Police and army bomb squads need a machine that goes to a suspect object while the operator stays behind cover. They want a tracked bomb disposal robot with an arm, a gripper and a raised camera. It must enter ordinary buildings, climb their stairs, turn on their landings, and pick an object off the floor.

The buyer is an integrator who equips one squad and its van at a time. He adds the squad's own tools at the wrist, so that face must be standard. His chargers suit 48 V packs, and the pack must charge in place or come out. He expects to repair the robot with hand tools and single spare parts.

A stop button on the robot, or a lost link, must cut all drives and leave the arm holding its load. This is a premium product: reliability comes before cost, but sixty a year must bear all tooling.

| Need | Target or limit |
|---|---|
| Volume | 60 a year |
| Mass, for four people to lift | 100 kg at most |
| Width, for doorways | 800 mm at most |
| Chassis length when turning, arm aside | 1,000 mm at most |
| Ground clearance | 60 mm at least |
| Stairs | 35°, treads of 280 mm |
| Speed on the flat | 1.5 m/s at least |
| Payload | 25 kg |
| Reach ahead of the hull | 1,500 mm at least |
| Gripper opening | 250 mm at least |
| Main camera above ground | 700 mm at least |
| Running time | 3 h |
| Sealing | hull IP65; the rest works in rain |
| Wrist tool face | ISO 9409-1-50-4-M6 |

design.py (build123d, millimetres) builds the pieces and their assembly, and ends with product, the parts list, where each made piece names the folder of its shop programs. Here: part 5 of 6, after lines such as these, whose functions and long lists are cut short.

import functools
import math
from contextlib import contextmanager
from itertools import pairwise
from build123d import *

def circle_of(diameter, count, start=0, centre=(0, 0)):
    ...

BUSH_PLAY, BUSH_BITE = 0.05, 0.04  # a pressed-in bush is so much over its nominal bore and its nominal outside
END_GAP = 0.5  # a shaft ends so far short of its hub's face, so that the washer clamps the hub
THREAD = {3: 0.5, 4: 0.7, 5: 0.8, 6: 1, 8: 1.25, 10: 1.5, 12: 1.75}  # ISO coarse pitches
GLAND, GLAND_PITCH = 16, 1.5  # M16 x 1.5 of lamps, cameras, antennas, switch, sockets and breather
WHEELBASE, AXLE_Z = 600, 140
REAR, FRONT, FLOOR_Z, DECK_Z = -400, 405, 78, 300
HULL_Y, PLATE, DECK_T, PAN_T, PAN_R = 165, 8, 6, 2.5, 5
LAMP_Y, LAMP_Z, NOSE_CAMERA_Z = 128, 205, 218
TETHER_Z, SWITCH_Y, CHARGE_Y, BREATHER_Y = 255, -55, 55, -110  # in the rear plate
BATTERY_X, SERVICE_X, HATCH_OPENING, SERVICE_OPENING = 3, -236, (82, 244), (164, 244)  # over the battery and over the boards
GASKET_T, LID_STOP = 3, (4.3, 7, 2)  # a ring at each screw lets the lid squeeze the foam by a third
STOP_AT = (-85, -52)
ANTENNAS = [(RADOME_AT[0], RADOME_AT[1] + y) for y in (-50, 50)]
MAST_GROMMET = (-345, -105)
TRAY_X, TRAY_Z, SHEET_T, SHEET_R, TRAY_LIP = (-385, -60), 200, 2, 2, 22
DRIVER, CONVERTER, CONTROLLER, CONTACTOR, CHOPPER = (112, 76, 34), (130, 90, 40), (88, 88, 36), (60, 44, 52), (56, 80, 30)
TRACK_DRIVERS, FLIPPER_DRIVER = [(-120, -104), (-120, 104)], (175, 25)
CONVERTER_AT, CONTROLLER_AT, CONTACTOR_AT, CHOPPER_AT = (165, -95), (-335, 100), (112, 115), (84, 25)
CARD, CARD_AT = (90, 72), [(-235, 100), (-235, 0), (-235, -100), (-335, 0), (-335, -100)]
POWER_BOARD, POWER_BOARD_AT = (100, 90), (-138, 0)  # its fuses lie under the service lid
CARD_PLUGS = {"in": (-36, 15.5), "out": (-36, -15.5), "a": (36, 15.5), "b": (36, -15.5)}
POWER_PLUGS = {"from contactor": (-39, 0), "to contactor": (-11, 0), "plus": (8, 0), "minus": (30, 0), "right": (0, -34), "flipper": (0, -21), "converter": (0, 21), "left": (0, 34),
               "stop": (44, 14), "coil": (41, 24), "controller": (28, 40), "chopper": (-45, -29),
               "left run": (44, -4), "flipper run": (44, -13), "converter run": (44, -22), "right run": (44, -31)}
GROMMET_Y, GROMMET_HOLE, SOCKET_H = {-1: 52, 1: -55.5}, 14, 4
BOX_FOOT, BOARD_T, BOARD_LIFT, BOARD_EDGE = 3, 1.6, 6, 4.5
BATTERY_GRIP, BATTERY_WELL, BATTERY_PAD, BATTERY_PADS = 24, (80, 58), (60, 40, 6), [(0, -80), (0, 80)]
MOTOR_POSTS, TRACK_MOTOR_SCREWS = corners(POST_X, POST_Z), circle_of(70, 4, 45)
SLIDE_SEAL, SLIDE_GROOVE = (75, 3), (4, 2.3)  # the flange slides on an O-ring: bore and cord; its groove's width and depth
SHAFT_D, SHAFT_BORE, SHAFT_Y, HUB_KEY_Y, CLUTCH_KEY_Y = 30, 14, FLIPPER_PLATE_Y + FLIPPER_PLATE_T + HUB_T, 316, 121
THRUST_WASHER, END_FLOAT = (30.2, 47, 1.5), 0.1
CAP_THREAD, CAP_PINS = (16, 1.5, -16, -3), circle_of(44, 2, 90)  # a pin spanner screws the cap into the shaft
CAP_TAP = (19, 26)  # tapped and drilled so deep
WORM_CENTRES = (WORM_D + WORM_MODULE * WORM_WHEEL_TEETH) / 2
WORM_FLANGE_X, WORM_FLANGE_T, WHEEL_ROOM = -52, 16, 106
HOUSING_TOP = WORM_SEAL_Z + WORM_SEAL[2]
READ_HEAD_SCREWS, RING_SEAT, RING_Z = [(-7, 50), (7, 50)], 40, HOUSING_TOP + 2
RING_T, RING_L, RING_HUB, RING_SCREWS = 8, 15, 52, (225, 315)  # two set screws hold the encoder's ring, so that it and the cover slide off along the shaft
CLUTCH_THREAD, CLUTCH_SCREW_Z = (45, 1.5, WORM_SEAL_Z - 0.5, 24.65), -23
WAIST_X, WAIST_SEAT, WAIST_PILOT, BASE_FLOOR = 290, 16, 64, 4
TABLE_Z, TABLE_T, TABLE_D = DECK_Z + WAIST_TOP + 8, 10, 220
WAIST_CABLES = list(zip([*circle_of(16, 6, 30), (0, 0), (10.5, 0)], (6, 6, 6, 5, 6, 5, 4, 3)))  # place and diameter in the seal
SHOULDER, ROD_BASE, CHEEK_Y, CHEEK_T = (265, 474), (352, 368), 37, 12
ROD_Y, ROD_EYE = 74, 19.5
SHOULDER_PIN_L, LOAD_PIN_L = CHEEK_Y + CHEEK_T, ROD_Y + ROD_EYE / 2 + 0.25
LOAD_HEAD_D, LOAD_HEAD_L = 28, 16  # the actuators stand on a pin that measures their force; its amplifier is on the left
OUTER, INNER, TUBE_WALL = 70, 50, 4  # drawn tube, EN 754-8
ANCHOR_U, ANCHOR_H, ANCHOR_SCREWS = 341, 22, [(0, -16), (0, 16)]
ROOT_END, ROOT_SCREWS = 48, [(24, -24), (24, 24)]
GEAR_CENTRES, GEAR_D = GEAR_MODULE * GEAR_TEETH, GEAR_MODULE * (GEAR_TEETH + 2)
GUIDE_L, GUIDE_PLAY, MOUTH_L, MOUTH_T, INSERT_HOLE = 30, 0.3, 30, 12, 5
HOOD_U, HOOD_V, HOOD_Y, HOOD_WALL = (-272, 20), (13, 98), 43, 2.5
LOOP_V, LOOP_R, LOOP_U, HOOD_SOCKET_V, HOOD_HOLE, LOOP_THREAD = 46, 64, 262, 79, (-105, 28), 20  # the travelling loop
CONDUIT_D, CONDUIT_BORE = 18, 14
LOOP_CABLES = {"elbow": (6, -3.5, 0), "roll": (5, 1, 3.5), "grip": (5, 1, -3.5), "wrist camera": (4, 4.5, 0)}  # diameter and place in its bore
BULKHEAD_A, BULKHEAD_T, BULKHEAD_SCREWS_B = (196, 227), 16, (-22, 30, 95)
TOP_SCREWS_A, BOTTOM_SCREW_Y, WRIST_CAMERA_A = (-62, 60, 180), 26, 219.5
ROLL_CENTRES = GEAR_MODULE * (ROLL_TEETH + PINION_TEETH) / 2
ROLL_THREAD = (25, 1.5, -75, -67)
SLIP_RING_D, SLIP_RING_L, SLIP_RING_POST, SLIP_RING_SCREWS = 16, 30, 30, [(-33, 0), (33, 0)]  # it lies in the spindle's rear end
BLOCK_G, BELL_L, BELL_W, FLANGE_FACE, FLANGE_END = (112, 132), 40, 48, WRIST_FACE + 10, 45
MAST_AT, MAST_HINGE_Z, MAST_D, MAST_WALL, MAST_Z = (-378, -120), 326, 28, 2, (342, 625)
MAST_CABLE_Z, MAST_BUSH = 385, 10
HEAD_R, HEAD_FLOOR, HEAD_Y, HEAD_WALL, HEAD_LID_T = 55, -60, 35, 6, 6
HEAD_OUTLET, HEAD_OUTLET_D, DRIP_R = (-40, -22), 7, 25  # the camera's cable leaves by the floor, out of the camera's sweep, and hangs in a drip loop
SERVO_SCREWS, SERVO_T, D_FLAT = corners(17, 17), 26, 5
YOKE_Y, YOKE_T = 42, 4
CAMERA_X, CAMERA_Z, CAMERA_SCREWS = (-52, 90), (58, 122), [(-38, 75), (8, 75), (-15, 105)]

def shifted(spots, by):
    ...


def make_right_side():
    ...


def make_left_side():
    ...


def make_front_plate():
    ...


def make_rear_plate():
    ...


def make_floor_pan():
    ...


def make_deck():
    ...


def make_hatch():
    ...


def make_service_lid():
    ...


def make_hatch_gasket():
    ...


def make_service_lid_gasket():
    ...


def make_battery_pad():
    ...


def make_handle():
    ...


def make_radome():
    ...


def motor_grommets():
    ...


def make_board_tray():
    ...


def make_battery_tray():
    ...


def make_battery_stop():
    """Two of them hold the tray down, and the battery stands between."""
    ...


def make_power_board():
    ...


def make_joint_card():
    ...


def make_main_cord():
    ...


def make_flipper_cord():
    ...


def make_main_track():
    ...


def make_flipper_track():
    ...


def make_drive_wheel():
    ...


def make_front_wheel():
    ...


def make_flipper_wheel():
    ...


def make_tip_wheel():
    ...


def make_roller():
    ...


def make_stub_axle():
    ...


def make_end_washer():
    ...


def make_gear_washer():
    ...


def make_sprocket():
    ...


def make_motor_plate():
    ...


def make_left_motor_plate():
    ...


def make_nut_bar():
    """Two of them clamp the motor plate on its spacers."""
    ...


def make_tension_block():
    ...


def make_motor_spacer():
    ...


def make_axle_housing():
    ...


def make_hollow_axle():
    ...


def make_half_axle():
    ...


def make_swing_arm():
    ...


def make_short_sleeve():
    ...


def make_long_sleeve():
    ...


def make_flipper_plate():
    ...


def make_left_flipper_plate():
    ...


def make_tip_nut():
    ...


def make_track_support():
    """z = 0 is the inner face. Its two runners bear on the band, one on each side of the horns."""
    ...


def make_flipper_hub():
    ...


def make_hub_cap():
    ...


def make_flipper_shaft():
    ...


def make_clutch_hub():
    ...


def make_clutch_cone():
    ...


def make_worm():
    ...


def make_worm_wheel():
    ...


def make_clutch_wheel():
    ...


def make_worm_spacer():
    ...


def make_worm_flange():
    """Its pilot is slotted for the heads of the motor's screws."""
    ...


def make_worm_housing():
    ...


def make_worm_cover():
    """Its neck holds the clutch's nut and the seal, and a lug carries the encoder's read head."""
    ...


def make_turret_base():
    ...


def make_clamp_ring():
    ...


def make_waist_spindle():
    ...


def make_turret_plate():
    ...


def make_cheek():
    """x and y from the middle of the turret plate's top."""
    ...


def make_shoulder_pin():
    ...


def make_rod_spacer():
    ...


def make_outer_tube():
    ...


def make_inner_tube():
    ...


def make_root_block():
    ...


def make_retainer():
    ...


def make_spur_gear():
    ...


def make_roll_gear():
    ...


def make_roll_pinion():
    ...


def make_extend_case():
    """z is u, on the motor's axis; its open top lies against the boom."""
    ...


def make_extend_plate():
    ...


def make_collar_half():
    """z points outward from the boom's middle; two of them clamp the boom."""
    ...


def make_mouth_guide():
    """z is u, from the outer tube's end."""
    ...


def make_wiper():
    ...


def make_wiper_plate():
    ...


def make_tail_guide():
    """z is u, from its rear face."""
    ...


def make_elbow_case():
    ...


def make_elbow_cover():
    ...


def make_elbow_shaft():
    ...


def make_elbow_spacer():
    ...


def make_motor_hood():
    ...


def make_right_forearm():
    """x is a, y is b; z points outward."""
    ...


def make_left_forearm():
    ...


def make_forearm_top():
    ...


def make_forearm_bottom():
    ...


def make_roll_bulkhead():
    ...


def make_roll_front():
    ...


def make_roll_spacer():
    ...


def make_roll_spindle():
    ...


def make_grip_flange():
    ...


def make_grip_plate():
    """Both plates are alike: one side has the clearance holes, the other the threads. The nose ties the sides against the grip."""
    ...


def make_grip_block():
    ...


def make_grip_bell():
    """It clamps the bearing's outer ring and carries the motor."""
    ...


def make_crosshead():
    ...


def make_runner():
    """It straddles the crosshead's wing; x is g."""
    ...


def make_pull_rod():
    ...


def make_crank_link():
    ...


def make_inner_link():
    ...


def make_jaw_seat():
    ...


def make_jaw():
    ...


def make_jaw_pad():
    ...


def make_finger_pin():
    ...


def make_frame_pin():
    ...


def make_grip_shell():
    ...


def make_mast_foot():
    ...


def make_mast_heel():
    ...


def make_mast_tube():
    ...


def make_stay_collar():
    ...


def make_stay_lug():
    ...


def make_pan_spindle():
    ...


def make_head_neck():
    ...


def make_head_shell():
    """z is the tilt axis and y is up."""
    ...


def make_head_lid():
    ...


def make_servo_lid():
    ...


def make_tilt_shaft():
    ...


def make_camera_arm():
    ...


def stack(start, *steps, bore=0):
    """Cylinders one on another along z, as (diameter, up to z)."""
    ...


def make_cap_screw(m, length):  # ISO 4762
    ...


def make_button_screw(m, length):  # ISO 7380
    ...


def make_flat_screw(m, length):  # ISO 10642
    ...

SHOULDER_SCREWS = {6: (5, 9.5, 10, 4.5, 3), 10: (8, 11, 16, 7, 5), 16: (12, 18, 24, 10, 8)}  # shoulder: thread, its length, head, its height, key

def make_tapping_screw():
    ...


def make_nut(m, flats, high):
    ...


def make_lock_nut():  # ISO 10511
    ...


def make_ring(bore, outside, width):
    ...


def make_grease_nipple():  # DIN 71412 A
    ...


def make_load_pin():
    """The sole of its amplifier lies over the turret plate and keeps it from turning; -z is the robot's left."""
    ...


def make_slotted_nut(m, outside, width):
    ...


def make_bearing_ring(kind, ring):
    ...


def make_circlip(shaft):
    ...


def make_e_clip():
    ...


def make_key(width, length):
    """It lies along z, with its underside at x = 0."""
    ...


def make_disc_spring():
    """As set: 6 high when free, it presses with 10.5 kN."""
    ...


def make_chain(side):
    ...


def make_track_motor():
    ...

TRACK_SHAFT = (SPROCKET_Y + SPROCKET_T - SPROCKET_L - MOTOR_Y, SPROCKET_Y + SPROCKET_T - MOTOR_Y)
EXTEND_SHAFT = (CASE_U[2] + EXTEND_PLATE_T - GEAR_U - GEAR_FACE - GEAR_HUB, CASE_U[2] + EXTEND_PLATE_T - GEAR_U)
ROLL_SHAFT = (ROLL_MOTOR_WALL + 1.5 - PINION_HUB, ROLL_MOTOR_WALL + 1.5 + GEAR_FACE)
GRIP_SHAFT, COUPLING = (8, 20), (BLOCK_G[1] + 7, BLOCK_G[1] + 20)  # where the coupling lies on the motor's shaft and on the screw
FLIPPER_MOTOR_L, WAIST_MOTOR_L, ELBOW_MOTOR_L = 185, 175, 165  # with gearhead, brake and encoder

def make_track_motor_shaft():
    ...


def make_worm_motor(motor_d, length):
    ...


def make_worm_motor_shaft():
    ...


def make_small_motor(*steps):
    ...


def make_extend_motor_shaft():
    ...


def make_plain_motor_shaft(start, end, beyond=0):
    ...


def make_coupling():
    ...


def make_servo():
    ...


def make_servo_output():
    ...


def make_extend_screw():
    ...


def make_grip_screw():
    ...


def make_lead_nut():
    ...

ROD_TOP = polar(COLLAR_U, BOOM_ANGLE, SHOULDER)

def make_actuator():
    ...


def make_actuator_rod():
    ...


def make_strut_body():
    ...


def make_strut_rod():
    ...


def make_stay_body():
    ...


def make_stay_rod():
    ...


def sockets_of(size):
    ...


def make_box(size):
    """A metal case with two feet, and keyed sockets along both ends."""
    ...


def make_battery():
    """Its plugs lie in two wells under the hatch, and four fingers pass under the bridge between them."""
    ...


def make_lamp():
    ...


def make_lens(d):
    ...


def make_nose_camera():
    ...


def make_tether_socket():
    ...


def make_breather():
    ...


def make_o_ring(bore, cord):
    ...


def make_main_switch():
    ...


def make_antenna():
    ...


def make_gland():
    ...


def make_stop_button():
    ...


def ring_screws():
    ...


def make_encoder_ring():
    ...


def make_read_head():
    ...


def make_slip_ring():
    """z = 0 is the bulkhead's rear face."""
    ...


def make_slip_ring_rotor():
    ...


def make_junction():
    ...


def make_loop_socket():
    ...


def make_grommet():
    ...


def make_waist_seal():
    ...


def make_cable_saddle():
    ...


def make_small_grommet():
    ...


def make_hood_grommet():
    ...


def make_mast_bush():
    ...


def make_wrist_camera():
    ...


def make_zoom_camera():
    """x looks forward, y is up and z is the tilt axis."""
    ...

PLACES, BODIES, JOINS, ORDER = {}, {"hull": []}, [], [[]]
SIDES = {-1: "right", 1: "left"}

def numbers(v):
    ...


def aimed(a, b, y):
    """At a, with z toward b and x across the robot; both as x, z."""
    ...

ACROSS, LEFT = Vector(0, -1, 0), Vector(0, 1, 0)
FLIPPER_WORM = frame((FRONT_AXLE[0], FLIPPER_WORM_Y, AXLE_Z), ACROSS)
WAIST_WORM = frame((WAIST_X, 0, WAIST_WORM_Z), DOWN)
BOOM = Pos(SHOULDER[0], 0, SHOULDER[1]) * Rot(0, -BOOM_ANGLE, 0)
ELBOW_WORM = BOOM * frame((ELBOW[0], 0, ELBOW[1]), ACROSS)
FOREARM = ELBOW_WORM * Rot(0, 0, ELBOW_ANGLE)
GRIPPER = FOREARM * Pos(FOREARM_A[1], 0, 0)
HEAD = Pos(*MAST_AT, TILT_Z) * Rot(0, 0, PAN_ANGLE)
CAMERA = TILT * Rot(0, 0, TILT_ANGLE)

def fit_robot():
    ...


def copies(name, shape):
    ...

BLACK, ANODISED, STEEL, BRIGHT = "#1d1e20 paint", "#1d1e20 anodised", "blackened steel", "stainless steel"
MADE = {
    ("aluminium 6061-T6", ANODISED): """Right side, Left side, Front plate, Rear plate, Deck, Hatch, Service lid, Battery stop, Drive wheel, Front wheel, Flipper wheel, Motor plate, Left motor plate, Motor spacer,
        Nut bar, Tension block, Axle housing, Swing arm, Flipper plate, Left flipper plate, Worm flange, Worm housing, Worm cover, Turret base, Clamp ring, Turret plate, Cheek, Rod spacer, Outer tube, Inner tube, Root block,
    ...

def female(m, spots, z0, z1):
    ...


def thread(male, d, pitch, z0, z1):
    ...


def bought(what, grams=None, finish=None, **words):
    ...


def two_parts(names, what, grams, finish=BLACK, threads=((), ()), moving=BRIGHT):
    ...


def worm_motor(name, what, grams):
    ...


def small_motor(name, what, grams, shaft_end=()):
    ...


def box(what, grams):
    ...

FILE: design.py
def parts_list():
    pieces = {name: {"folder": name.lower().replace(" ", "_"), "material": material, "finish": finish}
              for (material, finish), names in MADE.items() for name in (" ".join(n.split()) for n in names.split(","))}
    pieces["Tilt washer"] = dict(pieces["Gear washer"])
    pieces["Clutch hub"]["threads"] = thread(True, *CLUTCH_THREAD)
    pieces["Hub cap"]["threads"] = thread(True, *CAP_THREAD)
    pieces["Flipper shaft"]["threads"] = [run for way in (-1, 1) for run in thread(False, *CAP_THREAD[:2], way * SHAFT_Y, way * (SHAFT_Y - CAP_TAP[0]))]
    pieces["Roll spindle"]["threads"] = thread(True, *ROLL_THREAD)
    for name in PLACES:
        kind, _, size = name.partition(" screw ")
        if size and kind in (standards := {"Cap": "ISO4762", "Button": "ISO7380", "Flat": "ISO10642", "Set": "ISO4026"}):
            pieces[name] = bought(f"{standards[kind]} {size}", finish=STEEL)
        elif kind == "Shoulder" and size:
            d, length = map(int, size.split("x"))
            m, run = SHOULDER_SCREWS[d][:2]
            pieces[name] = bought(f"ISO 7379 shoulder screw {size}", finish=BRIGHT, material="steel", threads=thread(True, m, THREAD[m], -length, -length - run))
        elif name.startswith("Bearing"):
            kind = name.split()[1]
            names = {"30202": "tapered roller bearing 30202", "RB12016": "crossed-roller bearing RB12016UU",
                     **{size: f"double-row angular-contact ball bearing {size}-2RS" for size in ("3005", "3201")}}
            pieces[name] = bought(f"BEARING {kind}" if kind in ("6001", "6003", "6005", "6801") else names.get(kind, f"ball bearing {kind}-2RS"), finish=BRIGHT, material="steel")
        elif name.startswith(("Key", "Square key")):
            pieces[name] = bought(f"DIN 6885 {'A' if name.startswith('Key') else 'B'} parallel key {name.split()[-1]}", finish=BRIGHT, material="steel")
        elif name.startswith("Dowel"):
            pieces[name] = bought(f"ISO2338 {name.split()[-1]}", finish=STEEL)
        elif name.startswith("Stud"):
            pieces[name] = bought(f"STUD {name.split()[-1]}")
        elif name.startswith("Circlip"):
            pieces[name] = bought(f"DIN 471 {name.lower()}", finish=STEEL, material="spring steel", flexible=True)
        elif name.startswith("Shim"):
            pieces[name] = bought(f"DIN 988 {name.lower()}, thickness chosen at assembly", finish=BRIGHT, material="steel")
        elif name.startswith("Bush"):
            pieces[name] = bought(f"self-lubricating bronze {name.lower()}", finish="bronze", material="bronze")
        elif name.startswith("Seal"):
            pieces[name] = bought(f"DIN 3760 lip {name.lower()}", finish="black rubber", material="rubber NBR")
    stud = lambda length: thread(True, GLAND, GLAND_PITCH, 0, -length)
    servo = "worm-geared servo motor 24 V 5 W with hollow output and angle sensor"
    return pieces | {
        "Tapping screw": bought("TAPPING 2.9x13", finish=STEEL),
        "Washer M5": bought("ISO7089 M5"),
        "Washer M6": bought("ISO7089 M6", finish=STEEL),
        "Wide washer M8": bought("ISO 7093 large washer M8", finish=BRIGHT, material="steel"),
        "Lock washer M6": bought("serrated safety washer M6", finish=STEEL, material="steel"),
        **{f"Sealing washer M{m}": bought(f"bonded sealing washer M{m}", finish=STEEL, material="steel") for m in (4, 6)},
        "Lid stop": bought("spacer ring 4.3x7x2", finish=BRIGHT, material="steel"),
        "Lock nut M4": bought("ISO10511 M4"),
        "Nut M6": bought("ISO4032 M6", finish=STEEL),
        "Grease nipple": bought("DIN 71412 A grease nipple M6", finish=BRIGHT, material="steel", threads=thread(True, 6, THREAD[6], 0, -5.5)),
        "Lock nut M12": bought("lead-screw lock nut M12x1 with brass-tipped locking screw", 7, STEEL, threads=thread(False, 12, 1, 0, 6)),
        "Insert M4x5": bought("INSERT M4x5"),
        "Clinch nut M4": bought("CLINCH M4"),
        "Standoff M3x8": bought("STANDOFF M3x8"),
        "E-clip": bought("DIN6799 6"),
        "Cable gland": bought("GLAND M16", finish="black plastic"),
        "Slotted nut KMK5": bought("lock nut KMK 5 with locking screw", 40, STEEL, threads=thread(False, *ROLL_THREAD[:2], 0, 9)),
        "Slotted nut KMK9": bought("lock nut KMK 9 with locking screw", 135, STEEL, threads=thread(False, 45, 1.5, 0, 11)),
        "Panel nut": bought("panel nut M22x1.5", 6, "black plastic", threads=thread(False, 22, 1.5, 0, 6)),
        "Socket nut": bought("panel nut M20x1.5", 6, BRIGHT, threads=thread(False, LOOP_THREAD, 1.5, 0, 4)),
        "Loop socket": bought("sealed keyed hybrid panel socket M20, 6 ways of 12 A and 24 for signals", 40, BLACK, threads=thread(True, LOOP_THREAD, 1.5, 0, -9)),
        "Junction": bought("sealed junction block with keyed plugs, 30 ways", 60, "black plastic"),
        "Cable saddle": bought("cable saddle 42 mm with soft liner", 6, "black plastic"),
        "Waist seal": bought("split cable entry grommet 30 mm for eight cables", 12, "black rubber", material="rubber EPDM"),
        "Grommet": bought("grommet 10x14x2", 1, "black rubber", material="rubber EPDM"),
        "Small grommet": bought("grommet 4x7x2", 1, "black rubber", material="rubber EPDM"),
        "Mast bush": bought("cable grommet bush 8x10", 1, "black rubber", material="rubber EPDM"),
        "Disc spring": bought("DIN 2093 disc spring B 90x46x3.5", 129, STEEL, material="spring steel"),
        "Flanged bush": bought("flanged bronze bush 20x23x20", finish="bronze", material="bronze"),
        "Thrust washer": bought("self-lubricating bronze thrust washer 30x47x1.5", finish="bronze", material="bronze"),
        "O-ring 75x3": bought("ORING 75x3", finish="black rubber", material="rubber NBR"),
        "Hood grommet": bought("grommet 7x11x2.5", 1, "black rubber", material="rubber EPDM"),
        "Main cord": bought("aramid tension cord 1 mm, rubber-dipped, 56 turns", 105, "black rubber", material="fabric"),
        "Flipper cord": bought("aramid tension cord 1 mm, rubber-dipped, 40 turns", 50, "black rubber", material="fabric"),
        "Worm": bought("worm, module 3, one start, case-hardened and ground, 15 mm keyed bore", 373, STEEL),
        "Worm wheel": bought("throated worm wheel, module 3, 32 teeth, aluminium bronze, 45 mm bore with two keyways", 815, "bronze"),
        "Clutch wheel": bought("throated worm wheel, module 3, 32 teeth, aluminium bronze, bored for a cone clutch", 685, "bronze"),
        "Coupling": bought("steel sleeve coupling, keyed bores of 10 and 12 mm", 55, STEEL),
        "Right chain": bought("roller chain 08B, 32 links", 280, STEEL),
        "Left chain": bought("roller chain 08B, 48 links", 420, STEEL),
        **two_parts(("Track motor", "Track motor shaft"), "brushless geared motor 48 V 750 W, planetary 20:1, encoder and brake", (3800, 130),
                    threads=(female(6, TRACK_MOTOR_SCREWS, 0, -12), female(8, [(0, 0)], TRACK_SHAFT[1] - END_GAP, TRACK_SHAFT[1] - 20))),
        **worm_motor("Flipper", "brushless geared motor 48 V 200 W at 3700 rpm with encoder, planetary 46:1", 1750),
        **worm_motor("Waist", "geared motor 24 V 100 W at 3700 rpm with encoder (5 V, RS-485), planetary 46:1", 1400),
        **worm_motor("Elbow", "sealed geared motor 24 V 120 W at 5700 rpm with multi-turn absolute encoder (5 V, RS-485), planetary 126:1", 1300),
        **small_motor("Extend", "sealed geared motor 24 V 100 W at 5300 rpm with brake, planetary 14:1", 950, female(4, [(0, 0)], EXTEND_SHAFT[1] - END_GAP, EXTEND_SHAFT[1] - 10)),
        **small_motor("Roll", "sealed geared motor 24 V 40 W at 4400 rpm with brake, planetary 308:1", 720),
        **small_motor("Grip", "sealed geared motor 24 V 60 W, planetary 120:1", 620),
        **two_parts(("Pan servo", "Pan servo output"), servo, (170, 20), threads=(female(4, SERVO_SCREWS, 0, 12), ())),
        **two_parts(("Tilt servo", "Tilt servo output"), servo, (170, 20), threads=(female(4, SERVO_SCREWS, 0, 12), ())),
        **two_parts(("Extend screw", "Extend nut"), "lead screw Tr16x4, 300 mm travel, with flanged bronze nut", (500, 110), BRIGHT, (thread(True, 12, 1, ROOT_END - 25, ROOT_END - 15), ())),
        **two_parts(("Grip screw", "Grip nut"), "lead screw Tr16x4, 40 mm travel, with flanged bronze nut", (140, 110), BRIGHT, (thread(True, 12, 1, COUPLING[0], BLOCK_G[1] - 1), ())),
        **two_parts(("Actuator", "Actuator rod"), "linear actuator 24 V 150 W, 5 kN, 11 mm/s, 170 mm stroke, 306 mm closed, self-locking, with potentiometer and end switches", (1550, 350), moving=BLACK),
        **two_parts(("Strut body", "Strut rod"), "gas spring shock absorber, 144 mm, 12 mm stroke, 250 N", (70, 45), BRIGHT),
        **two_parts(("Stay body", "Stay rod"), "telescopic stay with its own brake and release button, 251 mm, 105 mm stroke", (70, 45), BRIGHT),
        **two_parts(("Slip ring", "Slip ring rotor"), "sealed capsule slip ring 16 mm, IP65, 2 ways of 10 A and 6 for signals, with bracket", (22, 16)),
        "Encoder ring": bought("magnet ring of an absolute encoder, 40x66, on a hub for two set screws", 70, BRIGHT, threads=[
            {"male": False, "d": 4, "pitch": THREAD[4], "from": numbers(face.origin), "to": numbers(face.offset((RING_SEAT - RING_HUB) / 2).origin)} for face in ring_screws()]),
        "Read head": bought("read head of an absolute ring encoder, 5 V, RS-485", 30, "black plastic"),
        "Load pin": bought("sealed two-axis load pin 16 mm, 10 kN, with amplifier 12 V and CAN", 310, BRIGHT),
        "Servo driver": box("brushless servo driver 48 V 20 A, 35 A peak, CAN, with safe torque off and a brake output fed from the same 48 V input", 280),
        "Converter": box("DC converter 48 V to 24 V 600 W with enable input, and to 12 V 60 W", 600),
        "Controller": box("controller 12 V 20 W with mesh radio, video encoder, tilt sensor, CAN, watchdog and start relays, and analogue inputs", 300),
        "Contactor": box("contactor 48 V 100 A with auxiliary contact", 250),
        "Brake chopper": box("brake chopper 58 V with 4.7 ohm resistor, 700 W for 10 s", 200),
        "Battery": bought("lithium battery pack 48 V 20 Ah, 60 A and 100 A peak, with protection, thermistor, fuse, charge input and switch input", 6200, "blue plastic"),
        "Lamp": bought("sealed LED lamp 12 V 3 W", 70, BLACK, threads=stud(18)),
        "Lamp lens": bought("lamp lens 44 mm", 6, "white plastic", material="glass"),
        "Nose camera": bought("sealed camera 960p 12 V 2 W", 60, BLACK, threads=stud(18)),
        "Camera window": bought("camera window 20 mm", 2, "dark grey plastic", material="glass"),
        "Zoom window": bought("camera window 50 mm", 10, "dark grey plastic", material="glass"),
        "Wrist camera": bought("sealed camera 960p 12 V 2 W with lamp", 90, BLACK, threads=female(3, [(0, -12), (0, 12)], 0, 8)),
        "Zoom camera": bought("sealed zoom camera 1080p 20x 12 V 6 W", 620, BLACK, threads=female(4, CAMERA_SCREWS, YOKE_Y, YOKE_Y - 8) + female(4, CAMERA_SCREWS, -YOKE_Y, 8 - YOKE_Y)),
        "Tether socket": bought("sealed tether socket M16", 30, BRIGHT, threads=stud(16)),
        "Charge socket": bought("sealed keyed charge socket M16 with cap, 55 V 10 A", 30, BRIGHT, threads=stud(16)),
        "Breather": bought("membrane breather and relief vent M16, IP67", 6, "black plastic", threads=stud(9)),
        "Main switch": bought("sealed rotary switch M16, 48 V 2 A", 30, "black plastic", threads=stud(16)),
        "Antenna": bought("sealed puck antenna 2.4 GHz, M16 stud", 35, "black plastic", threads=stud(14)),
        "Stop button": bought("sealed emergency stop button 22 mm, 60 mm head, 48 V 6 A", 80, "#c8323c plastic", threads=thread(True, 22, 1.5, 0, -20)),
    }


# ================================================================ Cables
# Supply rails
#   48 V, 55 A (95 A for seconds): battery 48 V 20 Ah > ring lugs on the power board > contactor > fuses on the power board: right and left track driver (25 A each),
#     flipper driver (10 A), the converter's 24 V stage (15 A), brake chopper (15 A). The chopper holds this rail under 58 V when the battery is full or cut off.
#   24 V, limited to 25 A by the converter > the five joint cards, one after the other, in one cable with the CAN pair. Each channel has a blade fuse to suit its cable,
#     and another of 0.5 A for its brake. Each card makes 5 V for its sensors, fused at each plug, and 3.3 V for its logic.
#     The motors' nameplates add up to 730 W; all axes together take 470 W at full load, and the controller holds the sum of the bridges' currents to 25 A.
#   12 V, 5 A: battery's fused second outlet > converter > controller > lamps, cameras and load pin. It stays on after a stop.
# The main switch on the rear plate turns both outlets of the battery on and off through its protection circuit; the charge socket beside it feeds the battery's charge input.
# Stop: battery > 2 A fuse > stop button > the controller's watchdog relay > precharge relay, and > the controller's start relay > run line. That line alone feeds the contactor's coil,
#   the converter's enable, and each servo driver's safe torque off and brake, by a 4 mm cable to the coil and a 3 mm cable to each of the others. Button or watchdog thus closes the brakes, whatever the motors generate.
# Start: the precharge relay fills the drives' capacitors through 10 ohms. The start relay closes when the rail has 95 % of the battery's voltage (40 A of inrush at most),
#   and only if the contactor's auxiliary contact shows that it had opened.
# Every axis of arm, flippers and head has an absolute sensor, so none is homed after a stop.
# Each plug of a joint card has an RS-485 port for an encoder, which has a screened twisted pair in the motor's cable, and a filtered input for a potentiometer.
# Motor, with its encoder and any brake, in a cable      Driver                  Peak    Fuse     Cable
#   right and left track                               servo drivers           35 A    25 A     9 mm, through the tray's grommets
#   flippers; ring encoder behind the clutch           third servo driver      12 A    10 A     7 mm; 4 mm
#   shoulder actuators with potentiometers             card 1, a and b         12 A    10 A     6 mm each, through the waist
#   waist; its ring encoder                            card 2, a and b         12 A    10 A     6 mm; 4 mm
#   elbow                                              card 3, a               12 A    10 A     6 mm to the junction and round the loop, 5 mm in the hood
#   extend                                             card 3, b               12 A    10 A     6 mm through the waist
#   roll; grip                                         card 4, a and b         3, 6 A  3, 5 A   5 mm each to the junction and round the loop, 7 mm to the slip ring, 3.5 mm beyond
#   pan; tilt                                          card 5, a and b         0.6 A   1 A      3 mm each, through the mast
# Zoom, wrist and nose camera, both lamps, both antennas, the tether socket and the load pin each have a cable to the controller, which also holds the tilt sensor.
BEND = 3.3  # bend radius in diameters


def cable(d, *way, radius=None):
    """Straight runs with round bends through points; a body's name holds for the points after it."""
    body, bodies, points, radius = "hull", [], [], radius or BEND * d
    for item in way:
        if isinstance(item, str):
            body = item
        else:
            bodies.append(body)
            points.append(item.position if isinstance(item, Location) else Vector(item))
    runs = [(b - a).normalized() for a, b in pairwise(points)]
    through = [(bodies[0], points[0], runs[0])]
    for body, corner, (a, b) in zip(bodies[1:], points[1:], pairwise(runs)):
        half = math.radians(a.get_angle(b)) / 2
        if half < 0.02:
            through.append((body, corner, a))
            continue
        reach, bulge = radius * math.tan(half), radius * (1 / math.cos(half) - 1)
        through += [(body, corner - a * reach, a), (body, corner + (b - a).normalized() * bulge, (a + b).normalized()), (body, corner + b * reach, b)]
    through.append((bodies[-1], points[-1], runs[-1]))
    kept = [through[0], *(q for p, q in pairwise(through) if (q[1] - p[1]).length > 0.5)]
    return {"d": d, "finish": "black rubber", "through": [[body, [round(k, 2) for k in at], numbers(to)] for body, at, to in kept]}


def rising(plug, z):
    """From a plug straight up to a height."""
    return [plug, (*plug[:2], z)]


def falling(plug, z):
    return rising(plug, z)[::-1]


BOARD_TOP = TRAY_Z + SHEET_T + BOARD_LIFT + BOARD_T


def card(number, plug):
    return *shifted([CARD_PLUGS[plug]], CARD_AT[number - 1])[0], BOARD_TOP


def power(plug):
    return *shifted([POWER_PLUGS[plug]], POWER_BOARD_AT)[0], BOARD_TOP


def box_sockets(size, at, z):
    return [(*spot, z + size[2] + SOCKET_H) for spot in shifted(sockets_of(size), at)]


RIGHT_DRIVER, LEFT_DRIVER = (box_sockets(DRIVER, at, TRAY_Z + SHEET_T) for at in TRACK_DRIVERS)
BRAIN = box_sockets(CONTROLLER, CONTROLLER_AT, TRAY_Z + SHEET_T)
FRONT_DRIVER, SUPPLY, SWITCH = box_sockets(DRIVER, FLIPPER_DRIVER, FLOOR_Z), box_sockets(CONVERTER, CONVERTER_AT, FLOOR_Z), box_sockets(CONTACTOR, CONTACTOR_AT, FLOOR_Z)
CLAMP = box_sockets(CHOPPER, CHOPPER_AT, FLOOR_Z)
DUCT = (-52, 92)  # x where the cables enter and leave the two ways beside the battery


def duct(y, z):
    return [(x, y, z) for x in DUCT]


def jumper(d, a, b, z):
    return cable(d, *rising(a, z), *falling(b, z))


def power_cables():
    rear, front = (BATTERY_X + way * BATTERY_GRIP / 2 for way in (-1, 1))
    coil, stop, plugs = power("coil"), power("stop"), 251
    return [
        cable(7, (rear, 8, plugs), (-60, 8, plugs), *falling(power("plus"), plugs + 10)),
        cable(7, (rear, -8, plugs), (-50, -8, plugs), *falling(power("minus"), plugs - 4)),
        cable(7, *rising(power("to contactor"), 250), (-100, 142, 256), (22, 142, 256), (22, 142, 170), *falling(SWITCH[3], 170)),
        cable(7, *rising(power("from contactor"), 262), (-110, 142, 266), (34, 142, 266), (34, 142, 164), (90, 142, 164), *falling(SWITCH[2], 164)),
        cable(5, (rear, 26, plugs), (-50, 26, plugs), (-80, 26, 289), (-300, CHARGE_Y, 289), (-366, CHARGE_Y, 289), (-366, CHARGE_Y, TETHER_Z), (REAR + 16, CHARGE_Y, TETHER_Z)),
        cable(4, *rising(coil, 262), (coil[0], 128, 262), (20, 128, 262), (20, 128, 160), (80, 128, 160), *falling(SWITCH[0], 160)),
        cable(4, *rising(stop, 232), *rising((*STOP_AT, DECK_Z - 42), 232)[::-1]),
        jumper(5, power("controller"), BRAIN[12], 258),
        jumper(3, power("right run"), RIGHT_DRIVER[5], 254),
        jumper(3, power("left run"), LEFT_DRIVER[4], 270),
        cable(3, *rising(power("flipper run"), 240), (-112, -40, 256), (-112, -128, 286), (70, -128, 286), (70, -128, 170), (70, -30, 152), *falling(FRONT_DRIVER[3], 152)),
        cable(3, *rising(power("converter run"), 236), (-106, -44, 252), (-106, -128, 282), (76, -128, 282), (76, -128, 150), *falling(SUPPLY[1], 150)),
        cable(6, *rising(power("chopper"), 268), (-150, -148, 268), (CLAMP[0][0], -148, 268), (CLAMP[0][0], -148, 140), *falling(CLAMP[0], 140)),
        jumper(8, power("right"), RIGHT_DRIVER[0], 272),
        jumper(8, power("left"), LEFT_DRIVER[2], 272),
        cable(7, *rising(power("flipper"), 250), (-120, -128, 268), *duct(-128, 268)[:1], (85, -128, 268), (85, -128, 190), (FRONT_DRIVER[0][0], -60, 160), *falling(FRONT_DRIVER[0], 160)),
        cable(7, *rising(power("converter"), 278), (-140, -138, 278), (SUPPLY[0][0], -138, 278), *falling(SUPPLY[0], 200)),
        cable(4, (front, 0, plugs), (80, 0, plugs), (80, 0, 146), *falling(SUPPLY[2], 146)),
        cable(3, (rear, -26, plugs), (-45, -26, plugs), (-70, -26, 290), (-300, SWITCH_Y, 290), (-368, SWITCH_Y, 285), (-368, SWITCH_Y, TETHER_Z), (REAR + 16, SWITCH_Y, TETHER_Z)),
        cable(8, *rising(card(3, "in"), 256), (-220, -148, 256), (SUPPLY[3][0] - 40, -148, 256), *falling(SUPPLY[3], 190)),
        *(jumper(7, card(a, "out"), card(b, "in"), z) for a, b, z in ((3, 5, 240), (5, 4, 250), (4, 2, 240), (2, 1, 250))),
        cable(4, *rising(BRAIN[7], 280), (-290, -148, 280), (SUPPLY[4][0] - 40, -148, 280), (SUPPLY[4][0], -135, 215), *falling(SUPPLY[4], 170)),
    ]


def drive_cables():
    (right, left), top_z = motor_grommets(), AXLE_Z + 40
    waist_end, flipper_end = (at * Pos(WORM_FLANGE_X - WORM_FLANGE_T - length, WORM_CENTRES, 0) for at, length in ((WAIST_WORM, WAIST_MOTOR_L), (FLIPPER_WORM, FLIPPER_MOTOR_L)))
    waist_head, flipper_head = (at * Pos(-12, 42, HOUSING_TOP + 6) for at in (WAIST_WORM, FLIPPER_WORM))
    beside = lambda at, x: at * Pos(-x, 0, 0)
    return [
        jumper(9, (*right, top_z), LEFT_DRIVER[1], 272),
        cable(9, *rising((*left, top_z), 250), (-135, -75, 280), *falling(RIGHT_DRIVER[1], 280)),
        cable(7, flipper_end * Pos(20, 0, 24), flipper_end * Pos(20, 0, 55), *falling(FRONT_DRIVER[2], 170)),
        cable(4, flipper_head, beside(flipper_head, 40), *falling(FRONT_DRIVER[5], 170)),
        cable(6, *rising(card(2, "a"), 240), (-185, -138, 262), (waist_end.position.X + 15, -138, 265), waist_end * Pos(15, 23, 0)),
        cable(4, *rising(card(2, "b"), 232), (-190, -127, 254), (130, -127, 230), beside(waist_head, 60), waist_head),
        jumper(4, card(1, "out"), BRAIN[8], 260),
        jumper(4, BRAIN[9], LEFT_DRIVER[0], 256),
        jumper(4, LEFT_DRIVER[3], RIGHT_DRIVER[4], 284),
        cable(4, *rising(LEFT_DRIVER[5], 262), (0, 152, 240), (0, 152, 150), (70, 150, 150), (FRONT_DRIVER[1][0], 80, 150), *falling(FRONT_DRIVER[1], 150)),
    ]


def sensor_cables():
    nose, studs = FRONT - PLATE - 10, [(-LAMP_Y, LAMP_Z), (0, NOSE_CAMERA_Z), (LAMP_Y, LAMP_Z)]
    start = lambda k, z: [*rising(BRAIN[k], z), (-260, 153, z), (110, 153, z)]
    return [
        cable(3, *start(3, 284), (200, 60, 200), (368, 40, 200), (368, -LAMP_Y, LAMP_Z), (nose, *studs[0])),
        cable(3, *start(4, 280), (200, 70, 210), (350, 45, NOSE_CAMERA_Z), (362, 0, NOSE_CAMERA_Z), (nose, *studs[1])),
        cable(3, *start(5, 276), (371, LAMP_Y, 276), (371, *studs[2]), (nose, *studs[2])),
        cable(5, (REAR + 16, 0, TETHER_Z), (-350, 0, TETHER_Z), (-350, 40, 270), *falling(BRAIN[0], 270)),
        *(cable(3, (*spot, DECK_Z - 14), (*spot, 268), *falling(BRAIN[k], 262)) for spot, k in zip(ANTENNAS, (1, 2))),
    ]


def waist_way(k, plug, lane):
    """From a plug along the left duct and up through the waist, at place k of the bundle."""
    x, y = shifted([WAIST_CABLES[k][0]], (WAIST_X, 0))[0]
    low = 173 + (WAIST_X - x) * 0.9
    return [*rising(plug, lane[1]), (-170, *lane), (100, *lane), (200, y, low), (x, y, low), "turret", (x, y, 300), (x, y, TABLE_Z + TABLE_T + 16 + k % 3 * 4)]


def travelling_loop(*way):
    """A conduit, and the cables that lie loose in it. The plug at each end holds the conduit in a fitting, and the cables in a four-hole strain relief."""
    conduit = cable(CONDUIT_D, *way, radius=LOOP_R)
    runs = [{"name": f"hollow corrugated PUR robot conduit {CONDUIT_D}x{CONDUIT_BORE} round the next four cables, rated for a moving radius of 50 mm", **conduit}]
    for load, (d, y, out) in LOOP_CABLES.items():
        through = [[body, [round(k, 2) for k in Vector(at) + LEFT * y + Vector(to).cross(LEFT) * out], to] for body, at, to in conduit["through"]]
        runs.append({"name": f"{load}: screened continuous-flex PUR cable, rated for 5 million cycles on a radius of 7.5 d", **conduit, "d": d, "through": through})
    return runs


def arm_cables():
    out = lambda side, x, z: (WAIST_X + x, side * 72, TABLE_Z + TABLE_T + z)
    boom = lambda u, v, y=OUTER / 2 + 6: BOOM * Pos(u, y, v)
    runs = []
    for k, side, plug in ((4, -1, "a"), (1, 1, "b")):
        socket = aimed(ROD_BASE, ROD_TOP, side * ROD_Y) * Pos(0, 76, 36)
        runs.append(cable(6, *waist_way(k, card(1, plug), (130, 262 + 7 * (side > 0))), out(side, 0, 20), out(side, -52, 24), f"{SIDES[side]} actuator", socket * Pos(0, 52, 0), socket))
    amplifier = (ROD_BASE[0] - LOAD_HEAD_D / 2, LOAD_PIN_L + LOAD_HEAD_L / 2, ROD_BASE[1])
    runs.append(cable(3, *waist_way(7, BRAIN[13], (144, 283)), (WAIST_X + WAIST_CABLES[7][0][0], *amplifier[1:]), amplifier))
    behind = lambda k: [out(1, 4 * k - 8, 16 + k % 3 * 4), out(1, -62 - 5 * k, 16 + k % 3 * 4), (232 - 5 * k, 60, 440), (238 - 5 * k, 60, 500), "boom", boom(42, 7 * k + 6, 56)]
    runs.append(cable(6, *waist_way(0, card(3, "b"), (137, 268)), *behind(0), boom(90, -20), boom(270, -14), boom(285, -GEAR_CENTRES, 44), boom(285, -GEAR_CENTRES, 21)))
    for k, (place, d, plug) in enumerate(((2, 6, card(3, "a")), (3, 5, card(4, "a")), (5, 5, card(4, "b")), (6, 4, BRAIN[10])), 1):
        y, v = 15 + 8 * (k % 2) + 6, OUTER / 2 + 6 + 9 * (k > 2)
        runs.append(cable(d, *waist_way(place, plug, (130 + 7 * (k % 2), 276 + 7 * (k > 2))), *behind(k),
                          boom(90, 7 * k - 14), boom(235, 7 * k - 14), boom(270, v), boom(295, v, y), boom(ANCHOR_U - 12.5, v, y)))
    hood = lambda u, v, z=0: ELBOW_WORM * Pos(u, v, z)
    arm = lambda a, b, z=0: FOREARM * Pos(a, b, z)
    grip = lambda g, z: GRIPPER * Pos(g, 0, z)
    socket, apex, ring = HOOD_U[0] + 9, LOOP_U - LOOP_R, BULKHEAD_A[0] - SLIP_RING_POST - 3
    return runs + [
        *travelling_loop("boom", boom(ANCHOR_U - 18, LOOP_V, 0), boom(apex, LOOP_V, 0), boom(apex, LOOP_V + 2 * LOOP_R + 11, 0), "slide", hood(-380, HOOD_SOCKET_V + 8), hood(HOOD_U[0] - 14, HOOD_SOCKET_V)),
        cable(5, "slide", hood(socket, HOOD_SOCKET_V, -3), hood(-233, HOOD_SOCKET_V, -3)),
        cable(7, "slide", hood(socket, HOOD_SOCKET_V, 3), hood(-241, HOOD_SOCKET_V, 3), hood(-238, HOOD_HOLE[1], 10), hood(*HOOD_HOLE, 10), hood(*HOOD_HOLE, 68),
              hood(-150, -40, 62), hood(-185, -120, 62), hood(-140, -135, 62), "forearm", arm(70, -85, 60), arm(70, -36, 38), arm(105, 3, 38), arm(140, 0, 22), arm(ring, 0, 22)),
        cable(3.5, "forearm", arm(ring, 0, -22), arm(130, 0, -22), arm(130, ROLL_CENTRES, -38), arm(130, ROLL_CENTRES, -20)),
        cable(3, "forearm", arm(ring, 3, -17), arm(148, 3, -17), arm(148, 30, -30), arm(168, 92, -28), arm(186, 92, 0), arm(186, 124, 0), arm(WRIST_CAMERA_A - 19, 124, 0)),
        cable(3.5, "gripper", grip(ROLL_THREAD[2] + SLIP_RING_L, 0), grip(27, 0), grip(30, 31), grip(228, 33), grip(232, 20)),
    ]


def mast_cables():
    runs, (x, y) = [], MAST_AT
    head = lambda x, y, z: HEAD * Pos(x, y, z)
    ends = ([head(0, 0, -12), head(30, 0, -12), head(30, 0, HEAD_FLOOR + HEAD_WALL + SERVO_T - 1)],
            [head(0, 0, -12), head(-34, 0, -12), head(-34, 23, -12), head(-22, 23, -12)],
            [head(0, 0, -12), head(*HEAD_OUTLET, -12), head(*HEAD_OUTLET, HEAD_FLOOR)])
    for plug, (dx, dy), end in zip((card(5, "a"), card(5, "b"), BRAIN[11]), circle_of(3.5, 3, 90), ends):
        gland = shifted([MAST_GROMMET], (dx, dy))[0]
        runs.append(cable(3, *rising(plug, 264), *falling((*gland, 264), 264)[1:], (*gland, 352), (x + 18 + dx, y + 50, MAST_CABLE_Z + dy), "mast", (x + dx, y + 36, MAST_CABLE_Z + dy),
                          (x + dx, y + dy, MAST_CABLE_Z + dy), (x + dx, y + dy, 640), "head", Pos(dx, dy) * end[0], *end[1:]))
    outlet, socket, sag = head(*HEAD_OUTLET, HEAD_FLOOR), CAMERA * Pos(CAMERA_X[0], 80, 0), DRIP_R + 5
    drip = cable(3, "head", outlet, outlet * Pos(0, 0, -sag), outlet * Pos(-sag, 0, -sag), radius=DRIP_R)
    runs[-1]["through"] += drip["through"][1:] + cable(3, "camera", socket * Pos(-10, 0, 0), socket)["through"]
    return runs


def cables():
    return power_cables() + drive_cables() + sensor_cables() + arm_cables() + mast_cables()


if __name__ == "__main__":
    fit_robot()
    assembly = Compound(children=[
        *copies("Left side", make_left_side()),  # Left side
        *copies("Hollow axle", make_hollow_axle()),  # Hollow axle
        *copies("Axle housing", make_axle_housing()),  # Axle housing
        *copies("Tension block", make_tension_block()),  # Tension block
        *copies("Half axle", make_half_axle()),  # Half axle
        *copies("Sprocket", make_sprocket()),  # Sprocket
        *copies("End washer", make_end_washer()),  # End washer
        *copies("Motor spacer", make_motor_spacer()),  # Motor spacer
        *copies("Motor plate", make_motor_plate()),  # Motor plate
        *copies("Left motor plate", make_left_motor_plate()),  # Left motor plate
        *copies("Nut bar", make_nut_bar()),  # Nut bar
        *copies("Flipper shaft", make_flipper_shaft()),  # Flipper shaft
        *copies("Clutch hub", make_clutch_hub()),  # Clutch hub
        *copies("Clutch wheel", make_clutch_wheel()),  # Clutch wheel
        *copies("Clutch cone", make_clutch_cone()),  # Clutch cone
        *copies("Worm housing", make_worm_housing()),  # Worm housing
        *copies("Worm cover", make_worm_cover()),  # Worm cover
        *copies("Worm flange", make_worm_flange()),  # Worm flange
        *copies("Worm spacer", make_worm_spacer()),  # Worm spacer
        *copies("Worm", make_worm()),  # Worm
        *copies("Front plate", make_front_plate()),  # Front plate
        *copies("Rear plate", make_rear_plate()),  # Rear plate
        *copies("Right side", make_right_side()),  # Right side
        *copies("Board tray", make_board_tray()),  # Board tray
        *copies("Joint card", make_joint_card()),  # Joint card
        *copies("Power board", make_power_board()),  # Power board
        *copies("Floor pan", make_floor_pan()),  # Floor pan
        *copies("Battery tray", make_battery_tray()),  # Battery tray
        *copies("Battery stop", make_battery_stop()),  # Battery stop
        *copies("Deck", make_deck()),  # Deck
        *copies("Turret base", make_turret_base()),  # Turret base
        *copies("Waist spindle", make_waist_spindle()),  # Waist spindle
        *copies("Clamp ring", make_clamp_ring()),  # Clamp ring
        *copies("Worm wheel", make_worm_wheel()),  # Worm wheel
        *copies("Handle", make_handle()),  # Handle
        *copies("Mast foot", make_mast_foot()),  # Mast foot
        *copies("Stay lug", make_stay_lug()),  # Stay lug
        *copies("Radome", make_radome()),  # Radome
        *copies("Hatch gasket", make_hatch_gasket()),  # Hatch gasket
        *copies("Hatch", make_hatch()),  # Hatch
        *copies("Battery pad", make_battery_pad()),  # Battery pad
        *copies("Service lid gasket", make_service_lid_gasket()),  # Service lid gasket
        *copies("Service lid", make_service_lid()),  # Service lid
        *copies("Short sleeve", make_short_sleeve()),  # Short sleeve
        *copies("Swing arm", make_swing_arm()),  # Swing arm
        *copies("Stub axle", make_stub_axle()),  # Stub axle
        *copies("Roller", make_roller()),  # Roller
        *copies("Long sleeve", make_long_sleeve()),  # Long sleeve
        *copies("Drive wheel", make_drive_wheel()),  # Drive wheel
        *copies("Front wheel", make_front_wheel()),  # Front wheel
        *copies("Flipper wheel", make_flipper_wheel()),  # Flipper wheel
        *copies("Main track", make_main_track()),  # Main track
        *copies("Flipper plate", make_flipper_plate()),  # Flipper plate
        *copies("Left flipper plate", make_left_flipper_plate()),  # Left flipper plate
        *copies("Tip nut", make_tip_nut()),  # Tip nut
        *copies("Hub cap", make_hub_cap()),  # Hub cap
        *copies("Flipper hub", make_flipper_hub()),  # Flipper hub
        *copies("Track support", make_track_support()),  # Track support
        *copies("Tip wheel", make_tip_wheel()),  # Tip wheel
        *copies("Flipper track", make_flipper_track()),  # Flipper track
        *copies("Turret plate", make_turret_plate()),  # Turret plate
        *copies("Cheek", make_cheek()),  # Cheek
        *copies("Outer tube", make_outer_tube()),  # Outer tube
        *copies("Root block", make_root_block()),  # Root block
        *copies("Spur gear", make_spur_gear()),  # Spur gear
        *copies("Retainer", make_retainer()),  # Retainer
        *copies("Tail guide", make_tail_guide()),  # Tail guide
        *copies("Inner tube", make_inner_tube()),  # Inner tube
        *copies("Mouth guide", make_mouth_guide()),  # Mouth guide
        *copies("Wiper", make_wiper()),  # Wiper
        *copies("Wiper plate", make_wiper_plate()),  # Wiper plate
        *copies("Extend plate", make_extend_plate()),  # Extend plate
        *copies("Gear washer", make_gear_washer()),  # Gear washer
        *copies("Extend case", make_extend_case()),  # Extend case
        *copies("Collar half", make_collar_half()),  # Collar half
        *copies("Shoulder pin", make_shoulder_pin()),  # Shoulder pin
        *copies("Rod spacer", make_rod_spacer()),  # Rod spacer
        *copies("Elbow case", make_elbow_case()),  # Elbow case
        *copies("Elbow shaft", make_elbow_shaft()),  # Elbow shaft
        *copies("Elbow spacer", make_elbow_spacer()),  # Elbow spacer
        *copies("Elbow cover", make_elbow_cover()),  # Elbow cover
        *copies("Motor hood", make_motor_hood()),  # Motor hood
        *copies("Right forearm", make_right_forearm()),  # Right forearm
        *copies("Left forearm", make_left_forearm()),  # Left forearm
        *copies("Roll spindle", make_roll_spindle()),  # Roll spindle
        *copies("Roll front", make_roll_front()),  # Roll front
        *copies("Roll gear", make_roll_gear()),  # Roll gear
        *copies("Roll spacer", make_roll_spacer()),  # Roll spacer
        *copies("Roll pinion", make_roll_pinion()),  # Roll pinion

        *copies("Roll bulkhead", make_roll_bulkhead()),  # Roll bulkhead
        *copies("Forearm top", make_forearm_top()),  # Forearm top
        *copies("Forearm bottom", make_forearm_bottom()),  # Forearm bottom
        *copies("Grip flange", make_grip_flange()),  # Grip flange
        *copies("Crosshead", make_crosshead()),  # Crosshead
        *copies("Runner", make_runner()),  # Runner
        *copies("Grip block", make_grip_block()),  # Grip block
        *copies("Grip bell", make_grip_bell()),  # Grip bell
        *copies("Grip plate", make_grip_plate()),  # Grip plate
        *copies("Crank link", make_crank_link()),  # Crank link
        *copies("Frame pin", make_frame_pin()),  # Frame pin
        *copies("Inner link", make_inner_link()),  # Inner link
        *copies("Pull rod", make_pull_rod()),  # Pull rod
        *copies("Finger pin", make_finger_pin()),  # Finger pin
        *copies("Jaw", make_jaw()),  # Jaw
        *copies("Jaw pad", make_jaw_pad()),  # Jaw pad
        *copies("Jaw seat", make_jaw_seat()),  # Jaw seat
        *copies("Grip shell", make_grip_shell()),  # Grip shell
        *copies("Mast tube", make_mast_tube()),  # Mast tube
        *copies("Stay collar", make_stay_collar()),  # Stay collar
        *copies("Mast heel", make_mast_heel()),  # Mast heel
        *copies("Pan spindle", make_pan_spindle()),  # Pan spindle
        *copies("Head shell", make_head_shell()),  # Head shell
        *copies("Head neck", make_head_neck()),  # Head neck
        *copies("Servo lid", make_servo_lid()),  # Servo lid
        *copies("Head lid", make_head_lid()),  # Head lid
        *copies("Tilt shaft", make_tilt_shaft()),  # Tilt shaft
        *copies("Camera arm", make_camera_arm()),  # Camera arm
        *copies("Tilt washer", make_gear_washer()),  # Tilt washer
        *copies("Track motor", make_track_motor()),  # Track motor
        *copies("Track motor shaft", make_track_motor_shaft()),  # Track motor shaft
        *copies("Left chain", make_chain(1)),  # Left chain
        *copies("O-ring 75x3", make_o_ring(*SLIDE_SEAL)),  # O-ring 75x3
        *copies("Main cord", make_main_cord()),  # Main cord
        *copies("Flipper cord", make_flipper_cord()),  # Flipper cord
        *copies("Thrust washer", make_ring(*THRUST_WASHER)),  # Thrust washer
        *copies("Disc spring", make_disc_spring()),  # Disc spring
        *copies("Slotted nut KMK9", make_slotted_nut(45, 65, 11)),  # Slotted nut KMK9
        *copies("Encoder ring", make_encoder_ring()),  # Encoder ring
        *copies("Flipper motor", make_worm_motor(52, FLIPPER_MOTOR_L)),  # Flipper motor
        *copies("Flipper motor shaft", make_worm_motor_shaft()),  # Flipper motor shaft
        *copies("Read head", make_read_head()),  # Read head
        *copies("Grease nipple", make_grease_nipple()),  # Grease nipple
        *copies("Right chain", make_chain(-1)),  # Right chain
        *copies("Clinch nut M4", stack(-0.9, (5.4, 0), (7.9, 2), bore=4)),  # Clinch nut M4
        *copies("Grommet", make_grommet()),  # Grommet
        *copies("Standoff M3x8", make_ring(3, 4.2, 8)),  # Standoff M3x8
        *copies("Servo driver", make_box(DRIVER)),  # Servo driver
        *copies("Lock nut M4", make_lock_nut()),  # Lock nut M4
        *copies("Nut M6", make_nut(6, 10, 5.2)),  # Nut M6
        *copies("Controller", make_box(CONTROLLER)),  # Controller
        *copies("Lamp", make_lamp()),  # Lamp
        *copies("Lamp lens", make_lens(44)),  # Lamp lens
        *copies("Nose camera", make_nose_camera()),  # Nose camera
        *copies("Camera window", make_lens(20)),  # Camera window
        *copies("Tether socket", make_tether_socket()),  # Tether socket
        *copies("Main switch", make_main_switch()),  # Main switch
        *copies("Charge socket", make_tether_socket()),  # Charge socket
        *copies("Breather", make_breather()),  # Breather
        *copies("Converter", make_box(CONVERTER)),  # Converter
        *copies("Contactor", make_box(CONTACTOR)),  # Contactor
        *copies("Brake chopper", make_box(CHOPPER)),  # Brake chopper
        *copies("Waist motor", make_worm_motor(50, WAIST_MOTOR_L)),  # Waist motor
        *copies("Waist motor shaft", make_worm_motor_shaft()),  # Waist motor shaft
        *copies("Antenna", make_antenna()),  # Antenna
        *copies("Tapping screw", make_tapping_screw()),  # Tapping screw
        *copies("Cable gland", make_gland()),  # Cable gland
        *copies("Stop button", make_stop_button()),  # Stop button
        *copies("Panel nut", make_nut(22, 28, 6)),  # Panel nut
        *copies("Battery", make_battery()),  # Battery
        *copies("Lid stop", make_ring(*LID_STOP)),  # Lid stop
        *copies("Strut body", make_strut_body()),  # Strut body
        *copies("Strut rod", make_strut_rod()),  # Strut rod
        *copies("Waist seal", make_waist_seal()),  # Waist seal
        *copies("Extend screw", make_extend_screw()),  # Extend screw
        *copies("Extend nut", make_lead_nut()),  # Extend nut
        *copies("Lock nut M12", make_nut(12, 18, 6)),  # Lock nut M12
        *copies("Flanged bush", stack(-18.5, (23 + BUSH_BITE, 0), (30, 1.5), bore=20 + BUSH_PLAY)),  # Flanged bush
        *copies("Insert M4x5", stack(-5, (INSERT_HOLE, 0), bore=4)),  # Insert M4x5
        *copies("Extend motor", make_small_motor((42, 60), (40, 120), (42, 40))),  # Extend motor
        *copies("Extend motor shaft", make_extend_motor_shaft()),  # Extend motor shaft
        *copies("Junction", make_junction()),  # Junction
        *copies("Cable saddle", make_cable_saddle()),  # Cable saddle
        *copies("Load pin", make_load_pin()),  # Load pin
        *copies("Actuator", make_actuator()),  # Actuator
        *copies("Actuator rod", make_actuator_rod()),  # Actuator rod
        *copies("Elbow motor", make_worm_motor(50, ELBOW_MOTOR_L)),  # Elbow motor
        *copies("Elbow motor shaft", make_worm_motor_shaft()),  # Elbow motor shaft
        *copies("Loop socket", make_loop_socket()),  # Loop socket
        *copies("Socket nut", make_nut(LOOP_THREAD, 24, 4)),  # Socket nut
        *copies("Hood grommet", make_hood_grommet()),  # Hood grommet
        *copies("Roll motor", make_small_motor((42, 68), (40, 40), (32, 22))),  # Roll motor
        *copies("Roll motor shaft", make_plain_motor_shaft(*ROLL_SHAFT, 9.5)),  # Roll motor shaft
        *copies("Slotted nut KMK5", make_slotted_nut(25, 38, 9)),  # Slotted nut KMK5
        *copies("Slip ring", make_slip_ring()),  # Slip ring
        *copies("Slip ring rotor", make_slip_ring_rotor()),  # Slip ring rotor
        *copies("Small grommet", make_small_grommet()),  # Small grommet
        *copies("Wrist camera", make_wrist_camera()),  # Wrist camera
        *copies("Grip screw", make_grip_screw()),  # Grip screw
        *copies("Grip nut", make_lead_nut()),  # Grip nut
        *copies("Coupling", make_coupling()),  # Coupling
        *copies("Grip motor", make_small_motor((42, 52), (40, 44), (30, 14))),  # Grip motor
        *copies("Grip motor shaft", make_plain_motor_shaft(*GRIP_SHAFT)),  # Grip motor shaft
        *copies("E-clip", make_e_clip()),  # E-clip
        *copies("Mast bush", make_mast_bush()),  # Mast bush
        *copies("Pan servo", make_servo()),  # Pan servo
        *copies("Pan servo output", make_servo_output()),  # Pan servo output
        *copies("Tilt servo", make_servo()),  # Tilt servo
        *copies("Tilt servo output", make_servo_output()),  # Tilt servo output
        *copies("Zoom camera", make_zoom_camera()),  # Zoom camera
        *copies("Zoom window", make_lens(50)),  # Zoom window
        *copies("Stay body", make_stay_body()),  # Stay body
        *copies("Stay rod", make_stay_rod()),  # Stay rod
        *copies("Bearing 3201 inner", make_bearing_ring("3201", "inner")),  # Bearing 3201 inner
        *copies("Bearing 3201 outer", make_bearing_ring("3201", "outer")),  # Bearing 3201 outer
        *copies("Bearing 6001 inner", make_bearing_ring("6001", "inner")),  # Bearing 6001 inner
        *copies("Bearing 6001 outer", make_bearing_ring("6001", "outer")),  # Bearing 6001 outer
        *copies("Bearing 6003 inner", make_bearing_ring("6003", "inner")),  # Bearing 6003 inner
        *copies("Bearing 6003 outer", make_bearing_ring("6003", "outer")),  # Bearing 6003 outer
        *copies("Bearing 6005 inner", make_bearing_ring("6005", "inner")),  # Bearing 6005 inner
        *copies("Bearing 6005 outer", make_bearing_ring("6005", "outer")),  # Bearing 6005 outer
        *copies("Bearing 6007 inner", make_bearing_ring("6007", "inner")),  # Bearing 6007 inner
        *copies("Bearing 6007 outer", make_bearing_ring("6007", "outer")),  # Bearing 6007 outer
        *copies("Bearing 6009 inner", make_bearing_ring("6009", "inner")),  # Bearing 6009 inner
        *copies("Bearing 6009 outer", make_bearing_ring("6009", "outer")),  # Bearing 6009 outer
        *copies("Bearing 6801 inner", make_bearing_ring("6801", "inner")),  # Bearing 6801 inner
        *copies("Bearing 6801 outer", make_bearing_ring("6801", "outer")),  # Bearing 6801 outer
        *copies("Bearing 6809 inner", make_bearing_ring("6809", "inner")),  # Bearing 6809 inner
        *copies("Bearing 6809 outer", make_bearing_ring("6809", "outer")),  # Bearing 6809 outer
        *copies("Bearing 3005 inner", make_bearing_ring("3005", "inner")),  # Bearing 3005 inner
        *copies("Bearing 3005 outer", make_bearing_ring("3005", "outer")),  # Bearing 3005 outer
        *copies("Bearing 30202 inner", make_bearing_ring("30202", "inner")),  # Bearing 30202 inner
        *copies("Bearing 30202 outer", make_bearing_ring("30202", "outer")),  # Bearing 30202 outer
        *copies("Bearing RB12016 inner", make_bearing_ring("RB12016", "inner")),  # Bearing RB12016 inner
        *copies("Bearing RB12016 outer", make_bearing_ring("RB12016", "outer")),  # Bearing RB12016 outer
        *copies("Bush 14x16x12", make_ring(14 + BUSH_PLAY, 16 + BUSH_BITE, 12)),  # Bush 14x16x12
        *copies("Bush 30x34x30", make_ring(30 + BUSH_PLAY, 34 + BUSH_BITE, 30)),  # Bush 30x34x30
        *copies("Button screw M3x16", make_button_screw(3, 16)),  # Button screw M3x16
        *copies("Button screw M3x25", make_button_screw(3, 25)),  # Button screw M3x25
        *copies("Button screw M3x6", make_button_screw(3, 6)),  # Button screw M3x6
        *copies("Button screw M3x8", make_button_screw(3, 8)),  # Button screw M3x8
        *copies("Button screw M4x10", make_button_screw(4, 10)),  # Button screw M4x10
        *copies("Button screw M4x12", make_button_screw(4, 12)),  # Button screw M4x12
        *copies("Button screw M4x14", make_button_screw(4, 14)),  # Button screw M4x14
        *copies("Button screw M4x16", make_button_screw(4, 16)),  # Button screw M4x16
        *copies("Button screw M4x8", make_button_screw(4, 8)),  # Button screw M4x8
        *copies("Button screw M5x10", make_button_screw(5, 10)),  # Button screw M5x10
        *copies("Button screw M5x12", make_button_screw(5, 12)),  # Button screw M5x12
        *copies("Button screw M5x20", make_button_screw(5, 20)),  # Button screw M5x20
        *copies("Button screw M5x30", make_button_screw(5, 30)),  # Button screw M5x30
        *copies("Button screw M6x16", make_button_screw(6, 16)),  # Button screw M6x16
        *copies("Button screw M6x20", make_button_screw(6, 20)),  # Button screw M6x20
        *copies("Button screw M6x60", make_button_screw(6, 60)),  # Button screw M6x60
        *copies("Button screw M6x8", make_button_screw(6, 8)),  # Button screw M6x8
        *copies("Button screw M8x16", make_button_screw(8, 16)),  # Button screw M8x16
        *copies("Button screw M8x25", make_button_screw(8, 25)),  # Button screw M8x25
        *copies("Button screw M8x30", make_button_screw(8, 30)),  # Button screw M8x30
        *copies("Button screw M8x50", make_button_screw(8, 50)),  # Button screw M8x50
        *copies("Cap screw M3x40", make_cap_screw(3, 40)),  # Cap screw M3x40
        *copies("Cap screw M4x12", make_cap_screw(4, 12)),  # Cap screw M4x12
        *copies("Cap screw M4x16", make_cap_screw(4, 16)),  # Cap screw M4x16
        *copies("Cap screw M4x20", make_cap_screw(4, 20)),  # Cap screw M4x20
        *copies("Cap screw M4x25", make_cap_screw(4, 25)),  # Cap screw M4x25
        *copies("Cap screw M4x50", make_cap_screw(4, 50)),  # Cap screw M4x50
        *copies("Cap screw M5x25", make_cap_screw(5, 25)),  # Cap screw M5x25
        *copies("Cap screw M5x30", make_cap_screw(5, 30)),  # Cap screw M5x30
        *copies("Cap screw M5x45", make_cap_screw(5, 45)),  # Cap screw M5x45
        *copies("Cap screw M6x16", make_cap_screw(6, 16)),  # Cap screw M6x16
        *copies("Cap screw M6x20", make_cap_screw(6, 20)),  # Cap screw M6x20
        *copies("Cap screw M6x25", make_cap_screw(6, 25)),  # Cap screw M6x25
        *copies("Cap screw M6x30", make_cap_screw(6, 30)),  # Cap screw M6x30
        *copies("Cap screw M6x35", make_cap_screw(6, 35)),  # Cap screw M6x35
        *copies("Circlip 12", make_circlip(12)),  # Circlip 12
        *copies("Circlip 16", make_circlip(16)),  # Circlip 16
        *copies("Circlip 17", make_circlip(17)),  # Circlip 17
        *copies("Circlip 20", make_circlip(20)),  # Circlip 20
        *copies("Circlip 45", make_circlip(45)),  # Circlip 45
        *copies("Dowel 10x20", stack(0, (10, 20))),  # Dowel 10x20
        *copies("Dowel 6x24", stack(0, (6, 24))),  # Dowel 6x24
        *copies("Dowel 6x30", stack(0, (6, 30))),  # Dowel 6x30
        *copies("Dowel 8x20", stack(0, (8, 20))),  # Dowel 8x20
        *copies("Dowel 8x30", stack(0, (8, 30))),  # Dowel 8x30
        *copies("Flat screw M3x8", make_flat_screw(3, 8)),  # Flat screw M3x8
        *copies("Flat screw M4x16", make_flat_screw(4, 16)),  # Flat screw M4x16
        *copies("Flat screw M5x16", make_flat_screw(5, 16)),  # Flat screw M5x16
        *copies("Flat screw M6x20", make_flat_screw(6, 20)),  # Flat screw M6x20
        *copies("Flat screw M6x45", make_flat_screw(6, 45)),  # Flat screw M6x45
        *copies("Key 10x22", make_key(10, 22)),  # Key 10x22
        *copies("Key 4x16", make_key(4, 16)),  # Key 4x16
